A robotics club teaches programming by racing small robots through its own wooden maze. It needs a two-wheeled micromouse: a self-contained robot that finds its way through an unknown maze, remembers it, and then dashes to the goal. Members and school groups program it themselves over USB. They also want to solder small additions of their own to it, on the usual 2.54 mm pitch.

Beginners will drive it. It will hit walls at full speed, and that must not spoil its view of them. One press from above must stop both wheels, even when the program has hung. The battery must charge in place. The maze is indoors and dry, and its painted floor panels don't always meet flush.

The club builds the robots itself, a batch each year, and wants the first ones racing this term. Cost matters a great deal, since members pay for their own. The maker is a hobby electronics workshop: volunteers assemble by hand with a soldering iron and small screwdrivers, and there is no money for moulds.

| Need | Target |
|---|---|
| Output | 20 robots a year |
| Passages in which it must turn on the spot | 320 mm clear, walls 50 mm high |
| Steps between floor panels | up to 1 mm |
| Speed on a straight | at least 1 m/s |
| Running time on a charge | 0.4 h |
| Battery | 7.4 V, for the club's balance chargers |
| Mass, ready to run | at most 220 g |
| Walls detected ahead and to both sides | out to 250 mm |
| Distance travelled, measured in steps of | 5 mm or finer |

---

**What the maze asks**

The robot must spin within 320 mm, so no corner may lie more than 160 mm from its turning point. Two wheels driven in opposite directions spin it on the spot; a steered axle would need room to shunt in every dead end.

I reckon with 195 g, or 1.9 N, and a centre of mass about 37 mm ahead of the axle. A castor 127 mm ahead then carries 1.9 × 37/127 = 0.55 N, and each wheel about 0.7 N. With a friction of about 1, a tyre slips at 0.7 N. A hit on a wall I take as 40 g, which is 1.37 m/s stopped in 2.4 mm.

**A circuit card as the frame**

Members want a 2.54 mm grid, and the wiring needs a board anyway. A separate aluminium plate of 160 x 100 x 1.5 would add 65 g and take the robot to 260 g. So the board is the frame: a standard prototyping Eurocard, 160 x 100 x 1.6, in FR4. Taken as a point load, the weight bends it by 1.9 × 37 × 90/127 = 50 N mm. Across a row of 38 holes of 1.0, 62 mm of material is left, and the stress is about 2 MPa.

Half a card, 80 long, is too short. Battery, controller and driver stand in a row that ends 56 ahead of the axle, and with 25 behind it that leaves no length for the front sensor.

**Where the axle goes**

An axle under the card's middle would sweep only 94 mm, but it needs a support at each end, and four rigid supports lift a drive wheel on a floor step. With the axle 25 from the rear edge, one castor is enough. The front corners, 135 ahead and 50 out, sweep 144 mm.

**Wheels and motors**

A stock 42 mm wheel at 625 rpm runs at π × 0.042 × 625/60 = 1.37 m/s unloaded. Slipping a tyre takes 0.7 × 0.021 = 0.015 N m. The N20 gearmotor gives 0.026 steadily and 0.106 at stall, so grip sets the limit. A 32 mm wheel would give 1.05 m/s, with hardly anything in hand for drag, and would lower the axle by 5 mm.

The axle is 21 above the floor and the motor 10 high. Laid on the card, the motors would push it down by 1.6, into the room where sockets and switch hang. So each lies in a notch, level with the card's underside, which stays 16 above the floor.

**Holding a motor that has no feet**

A strap alone would leave the wheel's toe to chance. The gearbox is therefore screwed by its face to the end wall of a cradle under the card. Two pegs, 38 apart, rise from the cradle through the card into a saddle bracket above. Their play of 0.2, or 0.45 if printed thin, lets the toe stray by up to 0.45/38, or 0.7 degrees. The bracket clears the can by 0.45, so its feet always seat, and a foam pad in its crown presses the can down. Two M2 screws clamp bracket, card, cradle and encoder board together.

**Counting distance**

An encoder behind the motor doesn't fit: the start button leaves 1.4 mm there. The stock hub has twelve teeth inside, so a small board reaches into the wheel under the motor and reads them with two reflective sensors. That gives 48 counts a turn, or 132/48 = 2.75 mm.

**Seeing walls, and hitting them**

Five infrared rangers look ahead, at 45 degrees and to the sides, 27 above the floor, about half the height of a wall. They read from 40 to 300 mm. A flat wall that touches a front corner and a tyre passes 59 from the centre line beside the diagonal hoods, which reach 52, and 63 beside the side hoods, which reach 54.5. It can't touch a lens, though the free end of a wall can still strike a hood.

The rangers' own ears would collide at the nose, so the diagonal ones lose their forward ear and all five are bonded into seats. Each seat locates its ranger by the back and has two pegs, 20.8 apart; their play of up to 0.45 lets the aim stray by 1.2 degrees.

**The nose on a ball**

A 12 mm steel ball climbs a 1 mm step with 0.55 × tan 34° = 0.37 N, against 1.4 N of grip. Its cage clears the floor by 2 mm. A printed nylon seat takes the thrust. The cage is milled from acetal, because its lip holds the ball by only 0.35 a side and sintered nylon strays by 0.25.

**Current, charging and the stop**

A 200 mAh pack, used to 80 percent at 0.4 A, lasts 0.4 h. It lies between the motors, close to the axle, on foam under a screwed case. A charging socket at the right edge reaches both cells.

A motor draws 1.6 A at stall, which rules out driver carriers rated at 1.2 A. Ours has a DRV8411, 4 A at peak, chopped at 0.2/0.12 = 1.67 A. Pulling the driver's sleep line low by the button alone would stop the motors only while it is held. So the button clears a flip-flop under the card, whose output is the sleep line, and one press keeps both motors off. Only a rising edge from the program sets it again, and a hung program, whose output stands still, gives none. The button stands 6.8 behind the axle: lifting the nose would take 1.9 × 37/6.8 = 10 N, and the button needs 2.6.

All leads run underneath to plugs, and none crosses a moving joint.

**Making twenty**

Boards come from a prototype service, ready routed. Brackets, cradles, seats and battery case are sintered in PA12, which needs no mould; they get 0.25 mm of allowance, and pegs where position counts, which have only 0.2 and may need filing. The pads are laser-cut foam. Wheels, motors, rangers and controller are bought.

**Assembly and repair**

Solder the flip-flop, sockets and switch under the card, then driver, controller and button on top. Screw on the castor. Bond the rangers into their seats at the bench and screw these on from below. Lay in the battery and close its case. Build each motor, encoder board and wheel on its cradle, push it up into its notch and screw the bracket down. Plug in the leads last. A ranger is exchanged with its seat, a drive as one unit.

**Check against the brief**

- Output of 20 a year: met; no piece needs a mould.
- First robots this term: not shown until suppliers give delivery times.
- Turning in 320 mm: met at 288, with 16 a side for bad centring.
- Floor steps of 1 mm: met; the lowest fixed part clears the floor by 2.
- Speed of 1 m/s: 1.37 unloaded; to be tested under load.
- Running time of 0.4 h: not shown; an estimated current just reaches it. If a test draws more, pack and case must grow.
- 7.4 V: met. Charging in place: the club must confirm that its chargers give 0.2 A through the balance plug.
- Mass of 220 g: 195 by estimate; to be weighed.
- Walls out to 250 mm: met from 40 mm by the rangers' 300 mm rating.
- Steps of 5 mm: met at 2.75.
- Wall hits at full speed: open; the side and diagonal hoods stand 4.5 and 2 outside the card, and must move in or be guarded, then tested.
- Stop button: met in part for a hung program by the flip-flop's logic, which keeps the motors off from one press until a working program releases them. Asleep, the driver doesn't brake; how far the wheels coast must be measured. The batch's cards are ordered only after the flip-flop on a trial card has stopped a hung robot on the bench.
- Members' additions: met in part. The grid is open ahead of the driver, but socket legs interrupt it. Between the ranger sockets lie 11 × 6 = 66 holes without a leg, and the layout must keep the card's own small parts out of them. The model doesn't have this layout yet.
- Cost: not costed; the parts must be priced before ordering.

Weak spots:

- The rangers misread below 40 mm. With a tyre against the wall, the side hood is only 23.5 away, and at the nose the front one 9.5. These seats must move in by 16.5 and 30.5, the front one onto some of the 66 free holes, or the club must accept this blind range.
- One count on one wheel turns the robot by 2.75/137 rad, or 1.15 degrees, so the program must correct its heading from the walls.
- A USB plug clears the right bracket's foot by a nominal 0.1, and may rub or, with a thick print, not enter. For programming over USB the foot must drop by 0.25.
- A program that runs wild and keeps pulsing the flip-flop's release would start the motors again when the button comes up. The power switch under the card still stops them. Still open: the release needs a second button in its line.
- The robot can't turn in the smaller 180 mm contest grid.
- It isn't built for a fall from a table, which would strain the soldered joints.

design.py (build123d, millimetres) builds the pieces and their assembly, and ends with product, the parts list, where each made piece names the folder of its shop programs. Its other words: bodies: what moves as one, the first standing still; joins: how the copies of a body hold; joints: a tree, each at 0 in the pose drawn; couples: gears, screws, belts and cables; rolls: how it runs on the floor; cables: drawn only; order: each copy with the way it comes from, and how far; show: about six seconds of the product at work; along: threaded on before the wire is fixed; yearly: how many are made in a year; spec: the ratings, loads, sizes and flows of such a product; drives: what moves each axis; unit: two parts of one bought reducer or screw. Part 1 of 2:

FILE: design.py
"""Two-wheel micromouse on a prototyping Eurocard. x points to the rear, y to the right; the origin lies on the floor under the axle."""
import math

from build123d import *


# Chassis board: Eurocard to IEC 60297
BOARD_L, BOARD_W, BOARD_T = 160, 100, 1.6
BOARD_REAR = 25  # rear edge behind the axle
BOARD_Z = 16  # underside above the floor
BOARD_X, DECK_Z = BOARD_REAR - BOARD_L / 2, BOARD_Z + BOARD_T
PITCH, GRID_COLUMNS, GRID_ROWS = 2.54, 61, 38
GRID_RING, PIN_HOLE = 1.6, 1.0  # the prototyping holes are plated like vias, and like them left out of the solid
PIN = 0.64  # square header pin
NOTCH_W, NOTCH_Y, ROUTER_R = 12.4, 33.2, 1  # notch that sinks each motor
M2_CLEAR = 2.2
PRINTED_CLEAR, PRINTED_PLAY = 2.4, 0.25  # sintered nylon strays by 0.25
PEG_HOLE, PEG_D = 2.5, 2.3  # pegs that locate the cradles, the brackets and the ranger seats on the chassis

# Stock 42 x 19 wheels for a 3 mm D shaft; z runs outward from the inner face
WHEEL_D, WHEEL_W, WHEEL_Y = 42, 19, 59
AXLE_Z = WHEEL_D / 2
WHEEL_ANGLES, RIB_ANGLE = (63, 147), 6  # the flats of the left and right shaft; first rib from the first spoke
RIBS, RIB_W, RIB_H, RIB_L, RIB_EDGE = 20, 3.2, 1, 17.6, 0.4
LUG_W, LUG_R, LUG_L = 2.8, (18.7, 19.7), 18.2  # shoulder lugs between the ribs
SIDEWALL = [(17.2, 0), (17.9, 0.2), (18.6, 0.9), (20, 1.4)]  # radius, depth under the face
TYRE_BORE_R, TYRE_LIP_R, TYRE_LIP_T = 14.6, 15.6, 1.2
TYRE_STRETCH = 0.4  # on the radius: the tyre is stretched over the rim, and locked between its lip and webs
HOLLOW_R, BEAD_T = 17.6, 2.2  # the tyre is a shell beside the rim
RIM_R, RIM_IN_R, RIM_Z = 16.6, 14.4, 8  # rim under the tyre
DOG_W, DOG_L, DOG_R = 3, 5, 15.6  # six rubber dogs in the rim's notches carry the torque
HUB_FACE_Z, DISH = 15, 1
BOSS_D = 7.4
BOSS_Z = 4.2  # clears the heads of the face screws
HUB_GRIP, NECK_D, NECK_L = 0.02, 1.8, 1.2  # the D bore's interference, and the neck that the shaft's end stops on
SPOKES, SPOKE_W, SPOKE_Z = 6, 2.4, 9
TEETH, TOOTH_W, TOOTH_R, TOOTH_Z = 12, 2.8, 12.4, 0.2  # read by the encoder
SPOKE_ANGLE = 180 / TEETH  # from the flat
DISC_D, DISC_T, DISC_PLAY, DISC_LEDGE = 25, 1, 0.2, 1
KEY_W, KEY_R = 0.9, 7.3  # rib that clocks the disc
LEAD_IN = 0.4

# N20 gearmotor; z runs outward from the gearbox's front
MOTOR_Y, MOTOR_W, MOTOR_H = 59.5, 12, 10
GEARBOX_L, SLEEVE_T = 9, 0.2
CAN_L, CAN_T, CAP_T = 15, 0.5, 1.2
SHAFT_D, SHAFT_FLAT, SHAFT_L, FLAT_Z, JOURNAL_D = 3, 2.5, 9.3, 1.5, 2
BUSH_D, BUSH_H = 3.9, 0.6
FACE_T, FACE_HOLES, FACE_THREAD, FACE_PITCH = 1.5, 9, 1.6, 0.35  # the front plate and its two M1.6 threads
PLATE_T, MIDDLE_PLATE_Z, POST_D, POST_AT = 0.6, -5.7, 1.5, (4.9, -3.9)
MESHES = [(15, 32, 0.14), (14, 33, 0.14), (13, 35, 0.14), (10, 38, 0.17)]  # pinion, wheel, module: 51.45 to 1
MESH_Z = [(-8.3, -7.2), (-7, -5.8), (-4.9, -3.3), (-3.1, -1.6)]  # faces of the four wheels
LAST_PIN_ANGLE, SECOND_PIN_R, GEAR_PIN_D, RUN = 35, 3.4, 0.8, 0.04
ROTOR_D, ROTOR_L, SPINDLE_D, COMMUTATOR_D = 7.4, 7, 1, 2.2
MAGNET_GAP, MAGNET_L, MAGNET_H = 0.25, 10, 6.4
REAR_BOSS_D, REAR_BOSS_H, TAGS_APART, TAG_T, TAG_W = 5, 1.2, 7.3, 0.3, 1.5

# Motor bracket
BRACKET_L, BRACKET_W, BRACKET_Y = 42.5, 12.7, 42.6
BRACKET_H = 10.4  # leaves a wall of 1 over the pad
SADDLE_R, SADDLE_BLEND, FOOT_T, FOOT_R = 8.5, 3, 2.7, 0.9
BRACKET_HOLES, BRACKET_BORE = 29, 4.5
FOOT_FLOOR = 0.8  # under the sunk screw head
SADDLE_PLAY = 0.45  # round the can: more than print and board stray together, so that the feet always seat
MOTOR_PAD, MOTOR_PAD_T, MOTOR_PAD_ROOM = (6, 11), 1.5, 1  # foam in the crown, squeezed by a third
PEGS_APART, PEG_IN_FOOT, PEG_SOCKET_DEEP = 38, 1.2, 1.6
PEG_SLOT_L = 2.9  # the second socket is a slot, which takes up what the pegs' distance strays

# Cradle and encoder board under each motor; y runs outward from the bracket's middle and z down
CRADLE_T, ENCODER_T = 2.6, 1.2  # they bring the sensors within 1.6 of the hub's teeth
ARM_W, TONGUE_W, TONGUE_Y = 7.2, 12, 24
HEEL_W = 14  # carries the socket's two solder tabs
BED_W, ROOT_W, CHOCK_L = 13.2, 20, 4  # the root bears on the chassis on both sides of the notch
WALL_Y, WALL_T, WALL_H, FACE_CLEAR = MOTOR_Y - BRACKET_Y, 1.6, 7.5, 2  # end wall, to which the gearbox is screwed
NEST_X, NEST_H, NEST_PLAY = 17.2, 1, 0.15  # crescents that take the ends of the encoder board's arms
NUT_D, NUT_H, NUT_SPIGOT, NUT_HOLE = 4.35, 2, (2.8, 1.4), 3  # Wuerth WA-SMSI M2 solder nut
LEAD_Y, LEAD_Z = MOTOR_Y - GEARBOX_L - CAN_L - 0.9, (1.7, 3.1)  # the motor's two wires: from the centre line, and under the chassis
GUIDE_X, GUIDE_L, GUIDE_SLOT, GUIDE_WALL = 10, 3, 1.4, 1  # closed eyes that they are threaded through
EYE_Y, EYE_ANGLE = 20.2, 0.75 * 360 / TEETH  # three quarters of a tooth apart, for quadrature
ENCODER_SOCKET_Y = 3.5

# Sharp GP2Y0A41 rangers; y runs from the back toward the lenses
RANGER_L, RANGER_D, RANGER_H = 29.5, 7.2, 13
BARREL_D, BARREL_H, HOOD_D, HOOD_H, HOOD_INSET = 6.3, 8.4, 2, 7.2, 0.75
EMITTER_W, DETECTOR_W, EMITTER_LENS, DETECTOR_LENS, BASELINE, LENS_SUNK = 7.5, 16.3, 5, 6.2, 20, 1.2
EARS_APART, EAR_D, EAR_T, EAR_HOLE, GUSSET_L, GUSSET_D, GUSSET_H = 37, 7.6, 1.5, 3.2, 2.4, 3.5, 7.2
WINDOW_W, WINDOW_H, RANGER_WALL = 10.1, 2, 1.2
RANGER_BOARD_T = 1.2
FRONT_X, DIAGONAL_AT, SIDE_AT, RANGER_STEP = -110, (-97.5, 31), (-64.5, 39), 45

# Ranger seats: a channel under each ranger, which is bonded in it and exchanged with it
SEAT_L, SEAT_BACK, SEAT_D, SEAT_H, PORT_PLAY = 24, 2.1, 11, 2.9, 0.3
LIP_T, LIP_H, LEDGE_T = 1.2, 1.2, (0.8, 1.8)  # the lip aims the ranger by its back, and takes a knock on the lenses; its ledge at tip and root
SEAT_SCREW_AT, SEAT_PEG_AT, INSERT_D, INSERT_L = (8.2, 7), (10.4, 3.7), 3, 2  # M2 heat-set inserts, blind from below

# Battery
CASE_AT, CASE_W, CASE_L, CASE_H, CASE_R = (3, 7), 26, 46, 15, 1.8
VENT_D, VENT_Y, VENT_Z = 2, 15, 6.5
CASE_WALL, CASE_SCREWS, CASE_BOSS, PILOT_D, PILOT_DEEP, CASE_CLEAR = 1.2, 39, 5.5, 1.8, 7, 2.4
CASE_RIBS, CASE_RIB_T = 18, 1.2
PACK_W, PACK_L, PACK_H, PACK_PLAY = 20, 32, 12.2, 0.5  # two 602030 cells and the protection board across their ends
PAD_T, PAD_ROOM, PAD_R = 2.5, 1.6, 2  # foam under the pack, squeezed by a third
PACK_Z = DECK_Z + PAD_ROOM
LEAD_SLOT_AT, LEAD_SLOT = (10.6, 23), (8.6, 11.6)  # passes the battery's plug with its latch, 7.4 x 10.4
LEAD_LOOP_Z = 7  # the lead hangs in a loop, so that its plug can be drawn

# Arduino Nano; y runs toward its USB socket
NANO_X, NANO_W, NANO_L, NANO_PINS, BAR_H = BOARD_X + 12 * PITCH, 17.8, 43.2, 15, PITCH
HEADER_H = 3.5  # lifts a mini-B plug's 10.6 x 8.5 grip over the right bracket's foot
MODULE_ROWS = 6 * PITCH
NANO_HOLE, NANO_HOLES_APART, ICSP_Y, ICSP_PIN_H = 1.8, 16 * PITCH, -18.5, 8.2
USB_W, USB_L, USB_H, USB_Y, USB_WALL = 7.7, 9.2, 3.9, 18, 0.35  # USB mini-B
MCU_Y, MCU_W, BRIDGE_Y, BRIDGE_SIZE, RESET_Y, RESET_SIZE = -3.7, 5.4, 4, (9.9, 3.9, 1.6), -10.2, (4.4, 2.6, 1.2)
NANO_BLACK = [(0.2, -14, 1.6, 3), (5.3, -16, 1.6, 2.6), (-3.2, -6, 1, 2), (3.1, 10, 2.6, 1.6), (-4.6, 10, 1, 2)]  # x, y, width, length
NANO_PALE = [(4.6, -13), (4.8, -9.6), (4.7, -6.1), (-4.9, -12.6), (-3.9, -10), (-4.2, -0.7), (0.4, 9.4), (-2.3, 9.4)]
CHIP_H, PASSIVE_SIZE, JOINT_H = 0.9, (0.9, 1.7, 0.7), 0.7

# Driver board
DRIVER_AT, DRIVER_W, DRIVER_PINS = (BOARD_X + 3.5 * PITCH, -PITCH), 8 * PITCH, 8
DRIVER_Z = DECK_Z + BAR_H  # on two header strips, clear of the chassis' copper

# Start and stop button
BUTTON_AT, BUTTON_W, BUTTON_BASE_H, BUTTON_H = (6.8, -26.6), 12, 3.2, 4.1
BUTTON_CAP_W, BUTTON_CAP_Z, BUTTON_SEAM = 10, 6, 0.15
BUTTON_TRAVEL, BUTTON_PINS, BUTTON_LEG, BUTTON_HOLE = 0.3, (12.5, 5), (0.5, 1), 1.2  # the legs of a 12 x 12 tactile switch

# Power switch under the board, its legs covered by the controller
SWITCH_AT, SWITCH_SIZE, LEVER_SIZE, SWITCH_TRAVEL = (NANO_X, 11), (12.7, 6.9, 8), (4, 3, 4), 4
SWITCH_PITCH, SWITCH_PIN, SWITCH_HOLE = 4.7, (1.2, 0.4), 1.6

# The regulator's two radial capacitors under the board, their leads covered by the controller
RADIAL_Y, RADIALS_APART, RADIAL_PITCH, RADIAL_HOLE = -16.8, 5.5, 2.5, 0.8

# The stop button's flip-flop under the board, in an SO-14 package, between the capacitors and the power switch
FLIPFLOP_AT, FLIPFLOP_SIZE, FLIPFLOP_LEG = (NANO_X, -5), (3.9, 8.65, 1.75), (6, 0.4, 0.9)

# Ball castor under the nose
CASTOR_X, BALL_D, CASTOR_W, CASTOR_SCREWS, CASTOR_END_R = -127, 12, 15.5, 21, 3  # a driver passes the front ranger to its screws
CAGE_Z, CAGE_H, CAGE_BORE, CAGE_MOUTH, CAGE_LIP = 2, 9, 12.3, 11.3, 1.5
CAGE_THREAD, CAGE_THREAD_L, M2_PITCH = 2, 6.5, 0.4
BALL_SEAT_T = BOARD_Z - CAGE_Z - CAGE_H
BALL_SEAT_D = 6.7

# Side-entry connectors: pitch, end pin to side, side wall, height, body depth, pins to body, plug's overhang, whether it has a key
XH = dict(pitch=PITCH, margin=2.45, wall=0.6, high=6.1, deep=7, lead=2.2, out=2.3, keyed=True)
PH = dict(pitch=2, margin=1.95, wall=0.6, high=4.8, deep=6, lead=1.6, out=2, keyed=True)
PH_SMD = dict(PH, margin=2.95, wall=1.6, high=5.5, lead=1.25)  # JST S4B-PH-SM4-TB
PH_TAB_AT = (5.35, 5.75)  # its two solder tabs
MICRO_FIT = dict(pitch=3, margin=3.3, wall=1.35, high=5, deep=9.9, lead=1.5, out=5.3, keyed=False)
CATCH_W, CATCH_L, CATCH_H, CATCH_Y = 1.4, 2.7, 1.2, 8.2  # ramp on the Micro-Fit's roof
LATCH_W, LATCH_T, LATCH_BITE, LATCH_PLAY, HOOK_L, LATCH_ROOT_Y = 3, 1, 0.7, 0.1, 1.6, 13.7
TAB_SIZE, TAB_AT = (2.4, 1.2, 0.3), (6.9, 5.5)  # the Micro-Fit's two solder tabs
SHROUD, SHROUD_BACK, PLUG_PLAY, PLUG_KEY, CONTACT_GRIP, TAIL = 0.6, 1.2, 0.05, 1.2, 0.04, BOARD_T + JOINT_H
SIGNAL_D, MOTOR_WIRE_D, POWER_D = 1, 1.2, 1.5  # 28, 26 and 22 AWG

UP, DOWN = (Align.CENTER, Align.CENTER, Align.MIN), (Align.CENTER, Align.CENTER, Align.MAX)
AHEAD = (Align.CENTER, Align.MIN, Align.MIN)


def grid(column, row):
    """A prototyping hole, counted from the board's middle; rows are whole numbers and a half."""
    return BOARD_X + column * PITCH, row * PITCH


def under(x, y, angle):
    """The place of a part that hangs under the chassis."""
    return Pos(x, y, BOARD_Z) * Rot(0, 0, angle) * Rot(0, 180, 0)


def polar(radius, angle):
    return radius * math.cos(math.radians(angle)), radius * math.sin(math.radians(angle))


def corner(a, b, opposite):
    """The angle between the sides a and b of a triangle."""
    return math.degrees(math.acos((a * a + b * b - opposite * opposite) / (2 * a * b)))


def ways_x(family, ways):
    return [(k - (ways - 1) / 2) * family["pitch"] for k in range(ways)]


def spots(place, points):
    """Points of a part, as x and y on the chassis."""
    return [tuple((place * Pos(*p)).position)[:2] for p in points]


def pin_rows(count):
    return [(s * MODULE_ROWS / 2, (k - (count - 1) / 2) * PITCH) for s in (-1, 1) for k in range(count)]


# Places, from left to right
SIDES = [Location(), Rot(0, 0, 180)]
MOTORS = [side * Location((0, -MOTOR_Y, AXLE_Z), (90, 0, 0)) for side in SIDES]
HUBS = [side * Location((0, -WHEEL_Y, AXLE_Z), (90, 0, 0)) * Rot(0, 0, angle) for side, angle in zip(SIDES, WHEEL_ANGLES)]
BRACKETS = [side * Pos(0, -BRACKET_Y, DECK_Z) for side in SIDES]
CRADLES = [side * Location((0, -BRACKET_Y, BOARD_Z), (180, 0, 0)) for side in SIDES]
ENCODERS = [cradle * Pos(0, 0, CRADLE_T) for cradle in CRADLES]
SEATS = [Pos(x, y) * Rot(0, 0, 180 - k * RANGER_STEP) for k, (x, y) in enumerate(
    [(SIDE_AT[0], -SIDE_AT[1]), (DIAGONAL_AT[0], -DIAGONAL_AT[1]), (FRONT_X, 0), DIAGONAL_AT, SIDE_AT])]
RANGERS = [Pos(0, 0, DECK_Z + SEAT_H) * seat for seat in SEATS]
# Emitter and detector change places on the two right-hand rangers; Sharp sells one hand only, which serves on both sides
HOODS = [ranger * Pos(0, RANGER_D, RANGER_H / 2) * Rot(0, 180 * (k > 2), 0) for k, ranger in enumerate(RANGERS)]
RANGER_PORT = Location((0, RANGER_WALL + RANGER_BOARD_T, PH["lead"]), (-90, 0, 0))
RANGER_SOCKETS = [under(*grid(-5, -3.5), 180), under(*grid(-8, -9.5), 90), under(*grid(-12, 0.5), 90), under(*grid(-8, 9.5), 90), under(*grid(-5, 3.5), 0)]
MOTOR_SOCKETS = [under(*grid(4, -2.25), 180), under(*grid(4, 0.25), 0)]  # their legs are covered by the driver
ENCODER_SOCKETS = [under(-7, -4, 180), under(-7, 11.5, 0)]  # a finger's width from the battery's plug
ENCODER_PORT = Location((0, ENCODER_SOCKET_Y, ENCODER_T), (0, 0, 180))
BATTERY_SOCKET = under(LEAD_SLOT_AT[0], -8.7, 0)
CHARGE_SOCKET = under(grid(2.5, 0)[0], 40, 0)  # its mouth is at the right edge, and the side ranger and its ear cover its legs
SWITCH = under(*SWITCH_AT, -90)
FLIPFLOP = under(*FLIPFLOP_AT, 0)
NANO = Pos(NANO_X, 0, DECK_Z + HEADER_H)
DRIVER = Pos(*DRIVER_AT, DRIVER_Z)
BUTTON = Pos(*BUTTON_AT, DECK_Z)

BRACKET_SCREWS = [(s * BRACKET_HOLES / 2, 0) for s in (-1, 1)]
BRACKET_PEGS = [(s * PEGS_APART / 2, 0) for s in (-1, 1)]
FACE_SCREWS = [(s * FACE_HOLES / 2, 0) for s in (-1, 1)]
CASTOR_HOLES = [(0, s * CASTOR_SCREWS / 2) for s in (-1, 1)]
CASE_HOLES = [(0, s * CASE_SCREWS / 2) for s in (-1, 1)]
SEAT_HOLES, SEAT_PEGS = [[(s * x, y) for s in (-1, 1)] for x, y in (SEAT_SCREW_AT, SEAT_PEG_AT)]
BUTTON_LEGS = [(s * BUTTON_PINS[0] / 2, t * BUTTON_PINS[1] / 2) for t in (-1, 1) for s in (-1, 1)]
SWITCH_LEGS = [(k * SWITCH_PITCH, 0) for k in (-1, 0, 1)]
RADIAL_LEADS = [(NANO_X + (s * RADIALS_APART + t * RADIAL_PITCH) / 2, RADIAL_Y) for s in (-1, 1) for t in (-1, 1)]
PORT_SLOT = (WINDOW_W + 2 * PORT_PLAY, RANGER_BOARD_T + PH["high"] + 2 * PORT_PLAY)
PORT_Y = RANGER_WALL + (RANGER_BOARD_T + PH["high"]) / 2

# Centres of rotor, three compound gears and output shaft
CENTRES = [(pinion + wheel) * module / 2 for pinion, wheel, module in MESHES]
SECOND_PIN_ANGLE = LAST_PIN_ANGLE - corner(CENTRES[3], SECOND_PIN_R, CENTRES[2])
FIRST_PIN_ANGLE = SECOND_PIN_ANGLE + corner(CENTRES[0], SECOND_PIN_R, CENTRES[1])
GEAR_AT = [(0, 0), polar(CENTRES[0], FIRST_PIN_ANGLE), polar(SECOND_PIN_R, SECOND_PIN_ANGLE), polar(CENTRES[3], LAST_PIN_ANGLE), (0, 0)]
ROTOR_Z = -GEARBOX_L - CAN_T - 1 - MAGNET_L / 2


def gear_place(side, k):
    """Member k of a gear train, turned so that its teeth mesh with those of the next."""
    angle = WHEEL_ANGLES[side]
    for n in range(3, k - 1, -1):
        line = math.degrees(math.atan2(GEAR_AT[n + 1][1] - GEAR_AT[n][1], GEAR_AT[n + 1][0] - GEAR_AT[n][0]))
        angle = line + (MESHES[n][1] * (line + 180 - angle) - 180) / MESHES[n][0]
    return MOTORS[side] * Pos(*GEAR_AT[k]) * Rot(0, 0, angle)


def gear_outline(teeth, module):
    radius = teeth * module / 2
    flank = [(radius - 1.25 * module, 0.9 * module), (radius + module, 0.35 * module)]
    tooth = [(r, -half) for r, half in flank] + [(r, half) for r, half in flank[::-1]]
    return [polar(r, k * 360 / teeth + math.degrees(half / r)) for k in range(teeth) for r, half in tooth]


# Made pieces

def chassis_outline():
    """The Eurocard with its motor notches and the slots for the rangers' and the battery's plugs."""
    with BuildSketch() as outline:
        with Locations((BOARD_X, 0)):
            Rectangle(BOARD_L, BOARD_W)
        with Locations(*[side * Pos(0, BOARD_W / 2) for side in SIDES]):
            RectangleRounded(NOTCH_W, BOARD_W - 2 * NOTCH_Y, ROUTER_R, mode=Mode.SUBTRACT)
        with Locations(*[seat * Pos(0, PORT_Y) for seat in SEATS]):
            RectangleRounded(*PORT_SLOT, ROUTER_R / 2, mode=Mode.SUBTRACT)
        with Locations(LEAD_SLOT_AT):
            RectangleRounded(*LEAD_SLOT, ROUTER_R, mode=Mode.SUBTRACT)
    return outline.sketch


def chassis_screw_holes():
    """x, y and diameter."""
    m2 = [p for place in BRACKETS for p in spots(place, BRACKET_SCREWS)] + [p for seat in SEATS for p in spots(seat, SEAT_HOLES)]
    return [(*p, M2_CLEAR) for p in m2 + spots(Pos(CASTOR_X, 0), CASTOR_HOLES)] + [(*p, CASE_CLEAR) for p in spots(Pos(*CASE_AT), CASE_HOLES)]


def chassis_peg_holes():
    return [p for place in BRACKETS for p in spots(place, BRACKET_PEGS)] + [p for seat in SEATS for p in spots(seat, SEAT_PEGS)]


def socket_pins(place, family, ways):
    return spots(place, [(x, 0) for x in ways_x(family, ways)])


def socket_lands(place):
    """The four pins and two solder tabs of a surface-mount encoder socket."""
    return socket_pins(place, PH_SMD, 4) + spots(place, [(s * PH_TAB_AT[0], PH_TAB_AT[1]) for s in (-1, 1)])


def make_chassis_board():
    pins = spots(NANO, pin_rows(NANO_PINS)) + spots(DRIVER, pin_rows(DRIVER_PINS)) + socket_pins(CHARGE_SOCKET, XH, 3)
    pins += [p for place in RANGER_SOCKETS for p in socket_pins(place, XH, 3)] + [p for place in MOTOR_SOCKETS for p in socket_pins(place, XH, 2)]
    with BuildPart() as board:
        extrude(chassis_outline(), amount=BOARD_T)
        with Locations(*pins):
            Hole(PIN_HOLE / 2)
        with Locations(*spots(SWITCH, SWITCH_LEGS)):
            Hole(SWITCH_HOLE / 2)
        with Locations(*spots(BUTTON, BUTTON_LEGS)):
            Hole(BUTTON_HOLE / 2)
        with Locations(*RADIAL_LEADS):
            Hole(RADIAL_HOLE / 2)
        for x, y, d in chassis_screw_holes():
            with Locations((x, y)):
                Hole(d / 2)
        with Locations(*chassis_peg_holes()):
            Hole(PEG_HOLE / 2)
    return board.part


def make_driver_board():
    with BuildPart() as board:
        Box(DRIVER_W, DRIVER_W, BOARD_T, align=UP)
        with Locations(*pin_rows(DRIVER_PINS)):
            Hole(PIN_HOLE / 2)
    return board.part


def encoder_outline():
    """Two arms for the bracket's screws, a tongue that runs under the motor, and a heel for the socket."""
    with BuildSketch() as outline:
        SlotCenterToCenter(BRACKET_HOLES, ARM_W)
        Rectangle(TONGUE_W, TONGUE_Y, align=(Align.CENTER, Align.MIN))
        Rectangle(HEEL_W, BRACKET_W / 2, align=(Align.CENTER, Align.MAX))
        fillet([v for v in outline.vertices() if abs(v.X) < TONGUE_W], ROUTER_R)
    return outline.sketch


def make_encoder_board():  # reaches into the wheel
    with BuildPart() as board:
        extrude(encoder_outline(), amount=ENCODER_T)
        with Locations(*BRACKET_SCREWS):
            Hole(NUT_HOLE / 2)
    return board.part


def make_motor_cradle():  # the gearbox is screwed to its end wall and the can lies in its chocks
    lead, depth, axle = LEAD_Y - BRACKET_Y, LEAD_Z[1] + GUIDE_SLOT / 2, BOARD_Z - AXLE_Z
    with BuildPart() as cradle:
        with BuildSketch():  # arms, root and bed
            RectangleRounded(BRACKET_L, ARM_W, ROUTER_R)
            RectangleRounded(ROOT_W, BRACKET_W, ROUTER_R)
            Rectangle(BED_W, WALL_Y + WALL_T, align=(Align.CENTER, Align.MIN))
        extrude(amount=CRADLE_T)
        with BuildSketch(Plane.XZ.offset(-WALL_Y)) as wall:  # end wall for the N20's face: boss 3.9, two M1.6 at 9
            Rectangle(BED_W, WALL_H, align=(Align.CENTER, Align.MAX))
            with Locations((0, axle - WALL_H / 2)):
                SlotCenterToCenter(WALL_H, BUSH_D + PRINTED_PLAY, rotation=90, mode=Mode.SUBTRACT)
            chamfer(wall.vertices().group_by(Axis.Y)[0], LEAD_IN)
            with Locations(*[(x, axle) for x, _ in FACE_SCREWS]):
                Circle(FACE_CLEAR / 2, mode=Mode.SUBTRACT)
        extrude(amount=-WALL_T)
        with BuildSketch(Plane.XZ.offset(BRACKET_W / 2)):  # chocks
            Rectangle(MOTOR_W, BOARD_T, align=(Align.CENTER, Align.MAX))
            with Locations((0, axle)):
                Circle(MOTOR_W / 2, mode=Mode.SUBTRACT)
        extrude(amount=-CHOCK_L)
        with Locations(*[(x, y, -BOARD_T - PEG_IN_FOOT) for x, y in BRACKET_PEGS]):
            Cone(PEG_D / 2 - LEAD_IN, PEG_D / 2, LEAD_IN, align=UP)
        with Locations(*BRACKET_PEGS):
            Cylinder(PEG_D / 2, BOARD_T + PEG_IN_FOOT - LEAD_IN, align=DOWN)
        with BuildSketch(Plane.XY.offset(CRADLE_T)):  # nest
            RectangleRounded(BRACKET_L, ARM_W, ROUTER_R)
            Rectangle(2 * NEST_X, ARM_W, mode=Mode.SUBTRACT)
            SlotCenterToCenter(BRACKET_HOLES, ARM_W + 2 * NEST_PLAY, mode=Mode.SUBTRACT)
        extrude(amount=NEST_H)
        with GridLocations(2 * GUIDE_X, 0, 2, 1):  # eyes
            with Locations((0, lead, 0)):
                Box(GUIDE_L, -lead, CRADLE_T, align=AHEAD)
                Box(GUIDE_L, GUIDE_SLOT + 2 * GUIDE_WALL, depth + GUIDE_WALL, align=UP)
            with Locations((0, lead, depth)):
                Box(GUIDE_L, GUIDE_SLOT, LEAD_Z[1] - LEAD_Z[0] + GUIDE_SLOT, align=DOWN, mode=Mode.SUBTRACT)
        with Locations(*BRACKET_SCREWS):
            Hole((NUT_HOLE + PRINTED_PLAY) / 2)
    return cradle.part


def make_motor_bracket():
    axle = AXLE_Z - DECK_Z
    with BuildPart() as bracket:
        with BuildSketch(Plane.XZ) as saddle:
            with Locations((0, axle)):
                Circle(SADDLE_R)
            Rectangle(BRACKET_L, BRACKET_H, align=(Align.CENTER, Align.MIN), mode=Mode.INTERSECT)
            fillet(saddle.vertices().group_by(Axis.Y)[-1], SADDLE_BLEND)
            Rectangle(BRACKET_L, FOOT_T, align=(Align.CENTER, Align.MIN))
            fillet([v for v in saddle.vertices() if abs(v.X) > BRACKET_HOLES / 2 and v.Y > 0], FOOT_R)
        extrude(amount=BRACKET_W / 2, both=True)
        with BuildSketch(Plane.XZ):  # arch over the N20 can, with a flat crown for the pad
            with Locations((0, axle)):
                Circle(MOTOR_W / 2 + SADDLE_PLAY)
                Rectangle(2 * MOTOR_W, MOTOR_H + 2 * SADDLE_PLAY, mode=Mode.INTERSECT)
                Rectangle(MOTOR_PAD[0] + 2 * PRINTED_PLAY, MOTOR_H + 2 * MOTOR_PAD_ROOM)
                Rectangle(MOTOR_W + 2 * SADDLE_PLAY, axle, align=(Align.CENTER, Align.MAX))
        extrude(amount=BRACKET_W, both=True, mode=Mode.SUBTRACT)
        chamfer([e for e in bracket.edges().filter_by(Axis.Y).group_by(Axis.Z)[0] if abs(e.center().X) < SADDLE_R], LEAD_IN)
        with Locations(*[(x, y, FOOT_T) for x, y in BRACKET_SCREWS]):
            CounterBoreHole(PRINTED_CLEAR / 2, BRACKET_BORE / 2, FOOT_T - FOOT_FLOOR)
        with BuildSketch():  # a round socket places the bracket on the cradle's pegs, and a slot clocks it
            with Locations(BRACKET_PEGS[0]):
                Circle(PEG_HOLE / 2)
            with Locations(BRACKET_PEGS[1]):
                SlotOverall(PEG_SLOT_L, PEG_HOLE)
        extrude(amount=PEG_SOCKET_DEEP, mode=Mode.SUBTRACT)
    return bracket.part


def make_motor_pad():  # self-adhesive; it presses the can into the cradle's chocks
    with BuildPart() as pad:
        with BuildSketch():
            RectangleRounded(*MOTOR_PAD, ROUTER_R)
        extrude(amount=MOTOR_PAD_T)
    return pad.part


def make_ranger_seat():  # the body stands between lip and step, and the barrel lies on the step
    step, rest = RANGER_D + PORT_PLAY, SEAT_H + (RANGER_H - BARREL_H) / 2
    with BuildPart() as seat:
        with BuildSketch(Plane.YZ) as section:
            Polygon((SEAT_BACK, 0), (SEAT_D, 0), (SEAT_D, rest), (step, rest), (step, SEAT_H), (0, SEAT_H), (0, SEAT_H + LIP_H), (-LIP_T, SEAT_H + LIP_H),
                    (-LIP_T, SEAT_H - LEDGE_T[0]), (SEAT_BACK, SEAT_H - LEDGE_T[1]), align=None)
            chamfer([v for v in section.vertices() if 0 <= v.X <= step and v.Y > SEAT_H + LEAD_IN], LEAD_IN)
        extrude(amount=SEAT_L / 2, both=True)
        with Locations((0, -LIP_T, 0)):  # passes the socket
            Box(PORT_SLOT[0], LIP_T + step, rest, align=AHEAD, mode=Mode.SUBTRACT)
        with Locations(*SEAT_HOLES):
            Cylinder(INSERT_D / 2, INSERT_L, align=UP, mode=Mode.SUBTRACT)
        with Locations(*SEAT_PEGS):
            Cylinder(PEG_D / 2, BOARD_T, align=DOWN)
        chamfer(seat.edges().group_by(Axis.Z)[0], LEAD_IN)
    return seat.part


def make_battery_case():
    room = CASE_H - CASE_WALL
    with BuildPart() as case:
        Box(CASE_W, CASE_L, CASE_H, align=UP)
        fillet(case.edges().filter_by_position(Axis.Z, CASE_H / 4, CASE_H), CASE_R)
        with BuildSketch():  # room for the pack, between four ribs and two bosses
            RectangleRounded(CASE_W - 2 * CASE_WALL, CASE_L - 2 * CASE_WALL, CASE_R - CASE_WALL)
            with GridLocations(CASE_W, CASE_RIBS, 2, 2):
                Rectangle(CASE_W - PACK_W - 2 * PACK_PLAY, CASE_RIB_T, mode=Mode.SUBTRACT)
            with Locations(*CASE_HOLES):
                Circle(CASE_BOSS / 2, mode=Mode.SUBTRACT)
        extrude(amount=room, mode=Mode.SUBTRACT)
        with Locations(*CASE_HOLES):
            Cylinder(PILOT_D / 2, PILOT_DEEP, align=UP, mode=Mode.SUBTRACT)
            Cone(PILOT_D / 2 + LEAD_IN, PILOT_D / 2, LEAD_IN, align=UP, mode=Mode.SUBTRACT)
        with Locations(Location((CASE_W / 2, VENT_Y, VENT_Z), (0, 90, 0))):
            Cylinder(VENT_D / 2, 2 * CASE_WALL, mode=Mode.SUBTRACT)
    return case.part


def make_battery_pad():
    with BuildPart() as pad:
        with BuildSketch():
            RectangleRounded(PACK_W, PACK_L, PAD_R)
        extrude(amount=PAD_T)
    return pad.part


def castor_outline():
    with BuildSketch() as outline:
        waist = CASTOR_W / 2
        lean = math.degrees(math.asin((waist - CASTOR_END_R) / (CASTOR_SCREWS / 2)))
        a, (bx, by) = polar(waist, lean), polar(CASTOR_END_R, lean)
        b = (bx, by + CASTOR_SCREWS / 2)
        with BuildLine():
            ThreePointArc((a[0], -a[1]), (waist, 0), a)
            for s in (-1, 1):
                Line((a[0], s * a[1]), (b[0], s * b[1]))
                ThreePointArc((b[0], s * b[1]), (0, s * (CASTOR_SCREWS / 2 + CASTOR_END_R)), (-b[0], s * b[1]))
                Line((-b[0], s * b[1]), (-a[0], s * a[1]))
            ThreePointArc((-a[0], -a[1]), (-waist, 0), (-a[0], a[1]))
        make_face()
    return outline.sketch


def make_castor_cage():  # its lip keeps the ball in when the robot is lifted
    with BuildPart() as cage:
        extrude(castor_outline(), amount=CAGE_H, dir=(0, 0, 1))
        with Locations((0, 0, CAGE_H)):
            CounterBoreHole(CAGE_MOUTH / 2, CAGE_BORE / 2, CAGE_H - CAGE_LIP)
        with Locations((0, 0, CAGE_H)):
            Cone(CAGE_BORE / 2, CAGE_BORE / 2 + LEAD_IN, LEAD_IN, align=DOWN, mode=Mode.SUBTRACT)
        with Locations(*[(x, y, CAGE_H) for x, y in CASTOR_HOLES]):
            CounterBoreHole((CAGE_THREAD - M2_PITCH) / 2, CAGE_THREAD / 2, CAGE_THREAD_L)
    return cage.part


def make_castor_seat():  # spacer whose middle hole takes the ball's thrust
    with BuildPart() as seat:
        extrude(castor_outline(), amount=BALL_SEAT_T, dir=(0, 0, 1))
        Hole(BALL_SEAT_D / 2)
        with Locations(*CASTOR_HOLES):
            Hole(PRINTED_CLEAR / 2)
    return seat.part


# Bought wheel, which comes with its tyre on

def make_hub():
    top, ledge = WHEEL_W - TYRE_LIP_T, HUB_FACE_Z - DISC_T
    web, shaft_end = ledge - DISC_LEDGE, MOTOR_Y + SHAFT_L - WHEEL_Y
    with BuildPart() as hub:
        with BuildSketch(Plane.XZ):  # rim, dish and the ledge for the disc
            Polygon((RIM_IN_R, RIM_Z), (RIM_R - LEAD_IN, RIM_Z), (RIM_R, RIM_Z + LEAD_IN), (RIM_R, top), (TYRE_LIP_R, top), (TYRE_LIP_R, HUB_FACE_Z + DISH),
                    (TYRE_LIP_R - DISH, HUB_FACE_Z), (DISC_D / 2, HUB_FACE_Z), (DISC_D / 2, ledge), (DISC_D / 2 - DISC_LEDGE, ledge),
                    (DISC_D / 2 - DISC_LEDGE, web), (RIM_IN_R, web), align=None)
        revolve(axis=Axis.Z)
        with Locations((0, 0, RIM_Z)), PolarLocations(DOG_R, SPOKES, start_angle=SPOKE_ANGLE):
            Box(DOG_W, DOG_W, DOG_L, align=(Align.MIN, Align.CENTER, Align.MIN), mode=Mode.SUBTRACT)
        with BuildSketch(Plane.XY.offset(TOOTH_Z)):
            with PolarLocations(TOOTH_R, TEETH, start_angle=SPOKE_ANGLE):
                Rectangle(WHEEL_D / 2 - TOOTH_R, TOOTH_W, align=(Align.MIN, Align.CENTER))
            Circle(TYRE_BORE_R, mode=Mode.INTERSECT)
        extrude(amount=web - TOOTH_Z)
        with BuildSketch(Plane.XY.offset(SPOKE_Z)):
            with PolarLocations(0, SPOKES, start_angle=SPOKE_ANGLE):
                Rectangle(RIM_IN_R, SPOKE_W, align=(Align.MIN, Align.CENTER))
        extrude(amount=ledge - SPOKE_Z)
        with Locations((0, 0, BOSS_Z)):
            Cylinder(BOSS_D / 2, HUB_FACE_Z - BOSS_Z, align=UP)
        with Locations(Location((0, 0, ledge), SPOKE_ANGLE)):
            Box(KEY_R, KEY_W, DISC_T, align=(Align.MIN, Align.CENTER, Align.MIN))
        with BuildSketch():  # bore for the N20's 3 mm D shaft
            Circle((SHAFT_D - HUB_GRIP) / 2)
            with Locations((SHAFT_FLAT - (SHAFT_D + HUB_GRIP) / 2, 0)):
                Rectangle(SHAFT_D, SHAFT_D, align=(Align.MIN, Align.CENTER), mode=Mode.SUBTRACT)
        extrude(amount=shaft_end, mode=Mode.SUBTRACT)
        chamfer(hub.faces().filter_by(Axis.Z).group_by(Axis.Z)[1][0].inner_wires()[0].edges(), LEAD_IN * 0.75)
        with Locations((0, 0, HUB_FACE_Z)):
            CounterBoreHole(NECK_D / 2, SHAFT_D / 2, HUB_FACE_Z - shaft_end - NECK_L)
    return hub.part


def make_wheel_disc():
    with BuildPart() as disc:
        with BuildSketch():
            Circle(DISC_D / 2 - DISC_PLAY)
            Circle(BOSS_D / 2 + DISC_PLAY, mode=Mode.SUBTRACT)
            Rectangle(KEY_R + DISC_PLAY, KEY_W + 2 * DISC_PLAY, align=(Align.MIN, Align.CENTER), mode=Mode.SUBTRACT)
        extrude(amount=DISC_T)
    return disc.part


def make_tyre():
    seat, lip, tread = RIM_R - TYRE_STRETCH, WHEEL_W - TYRE_LIP_T, WHEEL_D / 2
    with BuildPart() as rib:
        with BuildSketch(Plane.XZ):
            with Locations((tread, WHEEL_W / 2)):
                Rectangle(2 * RIB_H, RIB_L, align=(Align.MAX, Align.CENTER))
        extrude(amount=RIB_W / 2, both=True)
        chamfer(rib.faces().sort_by(Axis.X)[-1].edges(), RIB_EDGE)
        Cylinder(tread, WHEEL_W, align=UP, mode=Mode.INTERSECT)
    with BuildPart() as tyre:
        with BuildSketch(Plane.XZ):
            Polygon((TYRE_BORE_R, 0), *SIDEWALL, *[(r, WHEEL_W - z) for r, z in SIDEWALL[::-1]], (TYRE_LIP_R, WHEEL_W), (TYRE_LIP_R, lip),
                    (seat, lip), (seat, RIM_Z), (HOLLOW_R, RIM_Z - TYRE_LIP_T), (HOLLOW_R, BEAD_T), (TYRE_BORE_R, BEAD_T), align=None)
        revolve(axis=Axis.Z)
        with Locations((0, 0, RIM_Z)), PolarLocations(DOG_R, SPOKES):
            Box(DOG_W, DOG_W, DOG_L, align=(Align.MIN, Align.CENTER, Align.MIN))
        with Locations((0, 0, BEAD_T)), PolarLocations(TYRE_BORE_R + TYRE_STRETCH, SPOKES):
            Box(DOG_W + TYRE_LIP_T, DOG_W, RIM_Z - BEAD_T, align=(Align.MIN, Align.CENTER, Align.MIN))  # webs that bear on the rim's edge
        with PolarLocations(0, RIBS, start_angle=RIB_ANGLE):
            add(rib.part)
        with BuildSketch(Plane.XY.offset(WHEEL_W / 2)):
            with PolarLocations(sum(LUG_R) / 2, RIBS, start_angle=RIB_ANGLE + 180 / RIBS):
                RectangleRounded(LUG_R[1] - LUG_R[0], LUG_W, RIB_EDGE)
        extrude(amount=LUG_L / 2, both=True)
    return tyre.part


# Bought gearmotor

def can_section(wall=0.0):
    with BuildSketch() as section:
        Circle(MOTOR_W / 2 - wall)
        Rectangle(MOTOR_W, MOTOR_H - 2 * wall, mode=Mode.INTERSECT)
    return section.sketch


def make_motor_can():
    with BuildPart() as can:
        extrude(Pos(0, 0, -GEARBOX_L) * can_section(), amount=CAP_T - CAN_L)
        extrude(Pos(0, 0, -GEARBOX_L - CAN_T) * can_section(CAN_T), amount=-CAN_L, mode=Mode.SUBTRACT)
        with Locations((0, 0, -GEARBOX_L)):
            Cylinder(BUSH_D / 2, 3 * CAN_T, align=DOWN)  # front bush
        Hole((SPINDLE_D + RUN) / 2)
    return can.part


def make_motor_magnet():
    with BuildPart() as magnet:
        with BuildSketch(Plane.XY.offset(ROTOR_Z)):
            Circle(MOTOR_W / 2 - CAN_T)
            Circle(ROTOR_D / 2 + MAGNET_GAP, mode=Mode.SUBTRACT)
            Rectangle(MOTOR_W, MAGNET_H, align=(Align.MIN, Align.CENTER), mode=Mode.INTERSECT)
        extrude(amount=MAGNET_L / 2, both=True)
    return magnet.part


def make_motor_end_cap():
    back = -GEARBOX_L - CAN_L
    with BuildPart() as cap:
        extrude(Pos(0, 0, back) * can_section(), amount=CAP_T)
        with Locations((0, 0, back)):
            Cylinder(REAR_BOSS_D / 2, REAR_BOSS_H, align=DOWN)
            with GridLocations(TAGS_APART, 0, 2, 1):
                Box(TAG_T, TAG_W, TAG_W, align=DOWN)  # solder tags
        with Locations((0, 0, back + CAP_T)):
            with GridLocations(0, COMMUTATOR_D + TAG_T + RUN, 1, 2):
                Box(REAR_BOSS_D, TAG_T, TAG_W, align=UP)  # brushes
        Hole((SPINDLE_D + RUN) / 2)
    return cap.part


def make_motor_rotor():
    back, (teeth, _, module), (low, high) = -GEARBOX_L - CAN_L, MESHES[0], MESH_Z[0]
    with BuildPart() as rotor:
        with BuildSketch(Plane.XY.offset(ROTOR_Z)):  # three pole shoes
            Circle(ROTOR_D / 2)
            Circle(ROTOR_D / 2 - CAN_T, mode=Mode.SUBTRACT)
            with PolarLocations(ROTOR_D / 2, 3, start_angle=60):
                Rectangle(ROTOR_D / 2, SPINDLE_D, mode=Mode.SUBTRACT)
            with PolarLocations(0, 3):
                Rectangle(ROTOR_D / 2 - CAN_T / 2, SPINDLE_D, align=(Align.MIN, Align.CENTER))
        extrude(amount=ROTOR_L / 2, both=True)
        with Locations((0, 0, ROTOR_Z)), PolarLocations(ROTOR_D / 4, 3):
            Box(ROTOR_D / 4, ROTOR_D / 3, ROTOR_L + 2)  # windings
        with Locations((0, 0, back + CAP_T + RUN)):
            Cylinder(COMMUTATOR_D / 2, ROTOR_Z - back - CAP_T, align=UP)
        with Locations((0, 0, back - REAR_BOSS_H)):
            Cylinder(SPINDLE_D / 2, high - back + REAR_BOSS_H, align=UP)
        with BuildSketch(Plane.XY.offset(-GEARBOX_L + RUN)):
            Polygon(*gear_outline(teeth, module), align=None)
        extrude(amount=high + GEARBOX_L - RUN)
    return rotor.part


def make_gearbox_frame():
    with BuildPart() as frame:
        with Locations((0, 0, -GEARBOX_L), (0, 0, MIDDLE_PLATE_Z)):
            Box(MOTOR_W, MOTOR_H, PLATE_T, align=UP)
        Box(MOTOR_W, MOTOR_H, FACE_T, align=DOWN)
        Cylinder(BUSH_D / 2, BUSH_H, align=UP)
        with Locations(POST_AT, (-POST_AT[0], -POST_AT[1])):
            Cylinder(POST_D / 2, GEARBOX_L, align=DOWN)
        with Locations((0, 0, -GEARBOX_L)):
            Cylinder(BUSH_D / 2, PLATE_T, align=UP, mode=Mode.SUBTRACT)
        with Locations((0, 0, MIDDLE_PLATE_Z)):
            Cylinder((JOURNAL_D + RUN) / 2, PLATE_T, align=UP, mode=Mode.SUBTRACT)
            with Locations(GEAR_AT[2]):
                Cylinder((MESHES[2][0] + 4) * MESHES[2][2] / 2, PLATE_T, align=UP, mode=Mode.SUBTRACT)  # passes the long pinion
        with Locations((0, 0, -FACE_T)):
            Cylinder((SHAFT_D + RUN) / 2, FACE_T + BUSH_H, align=UP, mode=Mode.SUBTRACT)
            with Locations(*FACE_SCREWS):
                Cylinder(FACE_THREAD / 2, FACE_T, align=UP, mode=Mode.SUBTRACT)
        for at, low, high in zip(GEAR_AT[1:], (-GEARBOX_L, -GEARBOX_L, MIDDLE_PLATE_Z), (MIDDLE_PLATE_Z + PLATE_T, MESH_Z[2][1], 0)):
            with Locations((*at, low)):
                Cylinder(GEAR_PIN_D / 2, high - low, align=UP)  # fixed pins
    return frame.part


def make_gearbox_sleeve():
    with BuildPart() as sleeve:
        with BuildSketch():
            with Locations((0, SLEEVE_T / 2)):
                Rectangle(MOTOR_W + 2 * SLEEVE_T, MOTOR_H + SLEEVE_T)
            Rectangle(MOTOR_W, MOTOR_H, mode=Mode.SUBTRACT)
        extrude(amount=-GEARBOX_L)
    return sleeve.part


def make_compound_gear(k):  # the wheel of one mesh on the pinion of the next
    (_, wheel, module), (pinion, _, next_module) = MESHES[k], MESHES[k + 1]
    with BuildPart() as gear:
        with BuildSketch(Plane.XY.offset(MESH_Z[k][0])):
            Polygon(*gear_outline(wheel, module), align=None)
        extrude(amount=MESH_Z[k][1] - MESH_Z[k][0])
        with BuildSketch(Plane.XY.offset(MESH_Z[k][1])):
            Polygon(*gear_outline(pinion, next_module), align=None)
        extrude(amount=MESH_Z[k + 1][1] - MESH_Z[k][1])
        Hole((GEAR_PIN_D + RUN) / 2)
    return gear.part


def make_output_shaft():
    (_, teeth, module), (low, high) = MESHES[3], MESH_Z[3]
    with BuildPart() as shaft:
        with Locations((0, 0, low)):
            Cylinder(SHAFT_D / 2, SHAFT_L - low, align=UP)
        chamfer(shaft.edges().group_by(Axis.Z)[-1], LEAD_IN * 0.75)
        with Locations((0, 0, low)):
            Cylinder(JOURNAL_D / 2, low - MIDDLE_PLATE_Z, align=DOWN)
        with BuildSketch(Plane.XY.offset(low)):
            Polygon(*gear_outline(teeth, module), align=None)
        extrude(amount=high - low)
        with Locations((SHAFT_FLAT - SHAFT_D / 2, 0, FLAT_Z)):
            Box(SHAFT_D, SHAFT_D, SHAFT_L, align=(Align.MIN, Align.CENTER, Align.MIN), mode=Mode.SUBTRACT)
    return shaft.part


# Bought rangers

EMITTER_X = RANGER_L / 2 - HOOD_INSET - EMITTER_W / 2
LENSES = [(EMITTER_X, EMITTER_LENS), (EMITTER_X - BASELINE, DETECTOR_LENS)]
RANGER_BOARD = (RANGER_L - 2 * RANGER_WALL, RANGER_BOARD_T, RANGER_H - RANGER_WALL)


def make_ranger_case(ears=(-1, 1)):
    with BuildPart() as case:
        Box(RANGER_L, RANGER_D, RANGER_H, align=AHEAD)
        for s in ears:
            centre = (s * EARS_APART / 2, RANGER_H / 2)
            with BuildSketch(Plane.XY.offset(RANGER_H / 2)):
                Polygon(*[(s * (RANGER_L / 2 + x), y) for x, y in ((0, 0), (GUSSET_L, 0), (GUSSET_L, EAR_T), (0, GUSSET_D))][::s], align=None)
            extrude(amount=GUSSET_H / 2, both=True)
            with BuildSketch(Plane.XZ):
                with Locations(centre):
                    Circle(GUSSET_H / 2)
            extrude(amount=-GUSSET_D, mode=Mode.SUBTRACT)
            with BuildSketch(Plane.XZ):
                with Locations(centre):
                    Circle(EAR_D / 2)
                    Circle(EAR_HOLE / 2, mode=Mode.SUBTRACT)
            extrude(amount=-EAR_T)
        Box(WINDOW_W, RANGER_D - RANGER_WALL, WINDOW_H, align=AHEAD, mode=Mode.SUBTRACT)
        with Locations((0, RANGER_WALL, 0)):
            Box(*RANGER_BOARD, align=AHEAD, mode=Mode.SUBTRACT)
    return case.part


def make_ranger_hood():
    front = (Align.CENTER, Align.MIN, Align.CENTER)
    with BuildPart() as hood:
        Box(RANGER_L, BARREL_D, BARREL_H, align=front)
        for x, width in ((EMITTER_X, EMITTER_W), (HOOD_INSET + (DETECTOR_W - RANGER_L) / 2, DETECTOR_W)):
            with Locations((x, BARREL_D, 0)):
                Box(width, HOOD_D, HOOD_H, align=front)
        for x, d in LENSES:
            with Locations(Location((x, 0, 0), (-90, 0, 0))):
                Cylinder(d / 2, BARREL_D + HOOD_D, align=UP, mode=Mode.SUBTRACT)
    return hood.part


def make_ranger_lens(d):
    with BuildPart() as lens:
        with BuildSketch(Plane.XZ):
            with BuildLine():
                Polyline((0, 0), (0, -HOOD_D), (d / 2, -HOOD_D), (d / 2, -LEAD_IN))
                TangentArc((0, 0), (d / 2, -LEAD_IN), tangent=(1, 0))
            make_face()
        revolve(axis=Axis.Z)
    return lens.part


def make_ranger_board():
    with BuildPart() as board:
        with Locations((0, RANGER_WALL, 0)):
            Box(*RANGER_BOARD, align=AHEAD)
            Box(WINDOW_W, RANGER_BOARD_T, PH["deep"], align=(Align.CENTER, Align.MIN, Align.MAX))  # tab that carries the socket
    return board.part


# Bought controller

ICSP_PINS = [(i * PITCH, ICSP_Y + j * PITCH / 2) for i in (-1, 0, 1) for j in (-1, 1)]


def make_controller_board():
    with BuildPart() as board:
        Box(NANO_W, NANO_L, BOARD_T, align=UP)
        with GridLocations(MODULE_ROWS, NANO_HOLES_APART, 2, 2):
            Hole(NANO_HOLE / 2)
        with Locations(*pin_rows(NANO_PINS)):
            Hole(PIN_HOLE / 2)
    return board.part

def make_controller_chips():
    with BuildPart() as chips:
        with BuildSketch():  # header bars
            with GridLocations(MODULE_ROWS, 0, 2, 1):
                Rectangle(PITCH, NANO_PINS * PITCH)
            with Locations(*[(x + s * PITCH / 2, y + PITCH / 2) for x, y in pin_rows(NANO_PINS) for s in (-1, 1)]):
                Rectangle(PITCH / 5, PITCH / 5, rotation=45, mode=Mode.SUBTRACT)
            with Locations(*pin_rows(NANO_PINS)):
                Rectangle(PIN, PIN, mode=Mode.SUBTRACT)
        extrude(amount=-HEADER_H)
        with BuildSketch(Plane.XY.offset(BOARD_T)):  # programming header
            with Locations(*ICSP_PINS):
                RectangleRounded(PITCH + 0.1, PITCH + 0.1, LEAD_IN)
                Rectangle(PIN, PIN, mode=Mode.SUBTRACT)
        extrude(amount=BAR_H)
        with Locations((0, MCU_Y, BOARD_T)):
            Box(MCU_W, MCU_W, CHIP_H, rotation=(0, 0, 45), align=UP)
        with Locations((0, BRIDGE_Y, BOARD_T)):
            Box(*BRIDGE_SIZE, align=UP)
        with Locations((0, RESET_Y, BOARD_T + RESET_SIZE[2])):
            Cylinder(RESET_SIZE[1] / 3, JOINT_H, align=UP)
        for x, y, width, length in NANO_BLACK:
            with Locations((x, y, BOARD_T)):
                Box(width, length, CHIP_H, align=UP)
    return chips.part


def make_controller_pins():
    with BuildPart() as pins:
        with Locations(*[(x, y, BOARD_T) for x, y in pin_rows(NANO_PINS)]):
            Box(PIN, PIN, BOARD_T + HEADER_H + TAIL, align=DOWN)
            Cone(GRID_RING / 2, PIN / 2, JOINT_H, align=UP)  # solder
        with Locations(*[(x, y, BOARD_T) for x, y in ICSP_PINS]):
            Box(PIN, PIN, ICSP_PIN_H, align=UP)
        with Locations((0, RESET_Y, BOARD_T)):
            Box(*RESET_SIZE, align=UP)
        with Locations((0, BRIDGE_Y, BOARD_T)), GridLocations(PITCH / 2, BRIDGE_SIZE[1] + 1, 8, 2):
            Box(LEAD_IN, 1, CHIP_H, align=UP)
    return pins.part


def make_controller_usb():
    with BuildPart() as usb:
        with BuildSketch(Plane.XZ.offset(-USB_Y)) as shell:
            with Locations((0, BOARD_T)):
                Rectangle(USB_W, USB_H, align=(Align.CENTER, Align.MIN))
            chamfer(shell.vertices().group_by(Axis.Y)[0], 2 * USB_WALL)
        extrude(amount=USB_L / 2, both=True)
        with Locations((0, USB_Y - USB_L / 4, BOARD_T + 2 * USB_WALL)):
            Box(USB_W - 2 * USB_WALL, USB_L, USB_H - 3 * USB_WALL, align=AHEAD, mode=Mode.SUBTRACT)
        with Locations((0, USB_Y - USB_L / 4, BOARD_T + USB_H / 2)):
            Box(USB_W * 0.7, USB_L * 0.6, USB_H / 4, align=AHEAD)  # tongue
        with Locations((0, USB_Y + USB_L / 8, BOARD_T + USB_H)), GridLocations(USB_W / 4, 0, 3, 1):
            Box(2 * USB_WALL, USB_L / 2.5, 2 * USB_WALL, mode=Mode.SUBTRACT)  # slits of its springs
    return usb.part


def make_controller_passives():
    with BuildPart() as passives:
        with Locations(*[(x, y, BOARD_T) for x, y in NANO_PALE]):
            Box(*PASSIVE_SIZE, align=UP)
    return passives.part


# Bought header strips under the driver, standing on the chassis

def make_driver_header():
    with BuildPart() as bar:
        with BuildSketch():
            Rectangle(PITCH, DRIVER_PINS * PITCH)
            with GridLocations(PITCH, PITCH, 2, DRIVER_PINS + 1):
                Rectangle(PITCH / 5, PITCH / 5, rotation=45, mode=Mode.SUBTRACT)
            with GridLocations(0, PITCH, 1, DRIVER_PINS):
                Rectangle(PIN, PIN, mode=Mode.SUBTRACT)
        extrude(amount=BAR_H)
    return bar.part


def make_driver_pin():  # clipped after soldering
    with BuildPart() as pin:
        Box(PIN, PIN, BAR_H + 2 * TAIL)
    return pin.part


# Bought button, switch and battery

def make_button_body():
    with BuildPart() as body:
        Box(BUTTON_W, BUTTON_W, BUTTON_BASE_H, align=UP)
        Box(BUTTON_W - 2 * BUTTON_SEAM, BUTTON_W - 2 * BUTTON_SEAM, BUTTON_H, align=UP)
        with Locations((0, 0, BUTTON_BASE_H + BUTTON_SEAM)):
            Box(BUTTON_W, BUTTON_W, BUTTON_H - BUTTON_BASE_H - BUTTON_SEAM, align=UP)
        with Locations((0, 0, BUTTON_H / 2 - BUTTON_TRAVEL)):
            Box(BUTTON_CAP_W + 0.1, BUTTON_CAP_W + 0.1, BUTTON_H, align=UP, mode=Mode.SUBTRACT)
            Box(BUTTON_CAP_W + 0.9, BUTTON_CAP_W + 0.9, BUTTON_TRAVEL + LEAD_IN, align=UP, mode=Mode.SUBTRACT)
        with Locations(*BUTTON_LEGS):
            with Locations((0, 0, -TAIL)):
                Box(*BUTTON_LEG, TAIL + BUTTON_BASE_H / 3, align=UP)
    return body.part


def make_button_cap():
    with BuildPart() as cap:
        with Locations((0, 0, BUTTON_H / 2)):
            Box(BUTTON_CAP_W, BUTTON_CAP_W, BUTTON_CAP_Z - BUTTON_H / 2, align=UP)
            Box(BUTTON_CAP_W + 0.8, BUTTON_CAP_W + 0.8, LEAD_IN, align=UP)  # flange under the cover
        chamfer(cap.faces().sort_by(Axis.Z)[-1].edges(), BUTTON_SEAM)
    return cap.part


def make_switch_body():
    with BuildPart() as body:
        Box(*SWITCH_SIZE, align=UP)
        with Locations((0, 0, SWITCH_SIZE[2])):
            Box(LEVER_SIZE[0] + SWITCH_TRAVEL + 0.1, LEVER_SIZE[1] + 0.1, 2, mode=Mode.SUBTRACT)
        with Locations(*SWITCH_LEGS):
            Box(*SWITCH_PIN, TAIL, align=DOWN)
    return body.part


def make_switch_lever():
    with BuildPart() as lever:
        with Locations((-SWITCH_TRAVEL / 2, 0, SWITCH_SIZE[2] - 0.95)):
            Box(LEVER_SIZE[0], LEVER_SIZE[1], LEVER_SIZE[2] + 0.95, align=UP)
    return lever.part


def make_stop_latch():
    with BuildPart() as latch:
        Box(*FLIPFLOP_SIZE, align=UP)
        with GridLocations(0, PITCH / 2, 1, 7):
            Box(*FLIPFLOP_LEG, align=UP)
    return latch.part


def make_battery_pack():  # two pouch cells in shrink film
    with BuildPart() as pack:
        Box(PACK_W, PACK_L, PACK_H, align=UP)
        fillet(pack.edges().filter_by(Axis.Y), CASE_WALL)
    return pack.part


# Bought connectors: the pins stand at y = 0 on a board at z = 0, and the mouth looks toward +y

def socket_width(family, ways):
    return (ways - 1) * family["pitch"] + 2 * family["margin"]


def make_socket(family, ways, tail=TAIL):
    width, high, lead, deep = socket_width(family, ways), family["high"], family["lead"], family["deep"]
    with BuildPart() as socket:
        with BuildSketch(Plane.XZ.offset(-lead)) as shroud:
            Rectangle(width, high, align=(Align.CENTER, Align.MIN))
            chamfer(shroud.vertices(), SHROUD / 2)
        extrude(amount=-deep)
        with Locations((0, lead + SHROUD_BACK, SHROUD)):
            Box(width - 2 * family["wall"], deep, high - 2 * SHROUD, align=AHEAD, mode=Mode.SUBTRACT)
            if family["keyed"]:
                Box(PLUG_KEY + 2 * PLUG_PLAY, deep, high, align=AHEAD, mode=Mode.SUBTRACT)
        with Locations(*[(x, -PIN / 2, (high + PIN) / 2) for x in ways_x(family, ways)]):
            Box(PIN, lead + deep - SHROUD_BACK, PIN, align=(Align.CENTER, Align.MIN, Align.MAX))
            Box(PIN, PIN, (high + PIN) / 2 + tail, align=(Align.CENTER, Align.MIN, Align.MAX))
    return socket.part


def make_plug(family, ways):
    width, high, start = socket_width(family, ways) - 2 * (family["wall"] + PLUG_PLAY), family["high"], family["lead"] + SHROUD_BACK
    length = family["deep"] - SHROUD_BACK + family["out"]
    with BuildPart() as plug:
        with Locations((0, start, SHROUD + PLUG_PLAY)):
            Box(width, length, high - 2 * (SHROUD + PLUG_PLAY), align=AHEAD)
        chamfer(plug.faces().sort_by(Axis.Y)[0].edges(), SHROUD / 2)
        if family["keyed"]:
            with Locations((0, start + SHROUD, high / 2)):
                Box(PLUG_KEY, length - SHROUD, high / 2, align=AHEAD)
        with Locations((0, start + length - SHROUD_BACK, SHROUD + PLUG_PLAY)):
            Box(width + SHROUD, SHROUD_BACK, high - 2 * (SHROUD + PLUG_PLAY), align=AHEAD)  # finger grip
        with Locations(*[(x, start, (high - PIN) / 2) for x in ways_x(family, ways)]):
            Box(PIN - CONTACT_GRIP, family["deep"] - SHROUD_BACK, PIN, align=AHEAD, mode=Mode.SUBTRACT)  # contacts that grip the pins
    return plug.part


def make_battery_socket():  # Micro-Fit 3.0 for surface mounting: it has two solder tabs and no peg
    roof = MICRO_FIT["high"]
    with BuildPart() as socket:
        add(make_socket(MICRO_FIT, 3, tail=0))
        with BuildSketch(Plane.YZ):  # catch
            Polygon((CATCH_Y, roof), (CATCH_Y + CATCH_L, roof), (CATCH_Y + LEAD_IN, roof + CATCH_H), (CATCH_Y, roof + CATCH_H), align=None)
        extrude(amount=CATCH_W / 2, both=True)
        with Locations((0, TAB_AT[1], 0)), GridLocations(2 * TAB_AT[0], 0, 2, 1):
            Box(*TAB_SIZE, align=UP)
    return socket.part


def make_battery_plug():
    back, low = MICRO_FIT["lead"] + MICRO_FIT["deep"] + MICRO_FIT["out"], MICRO_FIT["high"] + CATCH_H + LATCH_PLAY
    hook, barb = CATCH_Y - LATCH_PLAY, low - LATCH_PLAY - LATCH_BITE
    with BuildPart() as plug:
        add(make_plug(MICRO_FIT, 3))
        with BuildSketch(Plane.YZ):  # latch: hook, lever and thumb pad, rocking on a web
            Polygon((hook, low), (hook, barb), (hook - LEAD_IN, barb), (hook - HOOK_L, low), (hook - HOOK_L, low + LATCH_T), (LATCH_ROOT_Y + LATCH_T, low + LATCH_T),
                    (back, low + LATCH_T + LATCH_BITE), (back, low), align=None)
            with Locations((LATCH_ROOT_Y, low)):
                Rectangle(LATCH_T, CATCH_H + 2 * SHROUD, align=(Align.MIN, Align.MAX))
        extrude(amount=LATCH_W / 2, both=True)
    return plug.part


# Standard parts

def make_pan_screw(d, length, head_d, head_h):
    with BuildPart() as screw:
        Cylinder(head_d / 2, head_h, align=UP)
        fillet(screw.edges().group_by(Axis.Z)[-1], head_h / 2)
        Cylinder(d / 2, length, align=DOWN)
        chamfer(screw.edges().group_by(Axis.Z)[0], d / 8)
        with Locations((0, 0, head_h)), PolarLocations(0, 2, angular_range=180):
            Box(head_d / 2, d / 4, head_h, mode=Mode.SUBTRACT)  # cross recess
    return screw.part
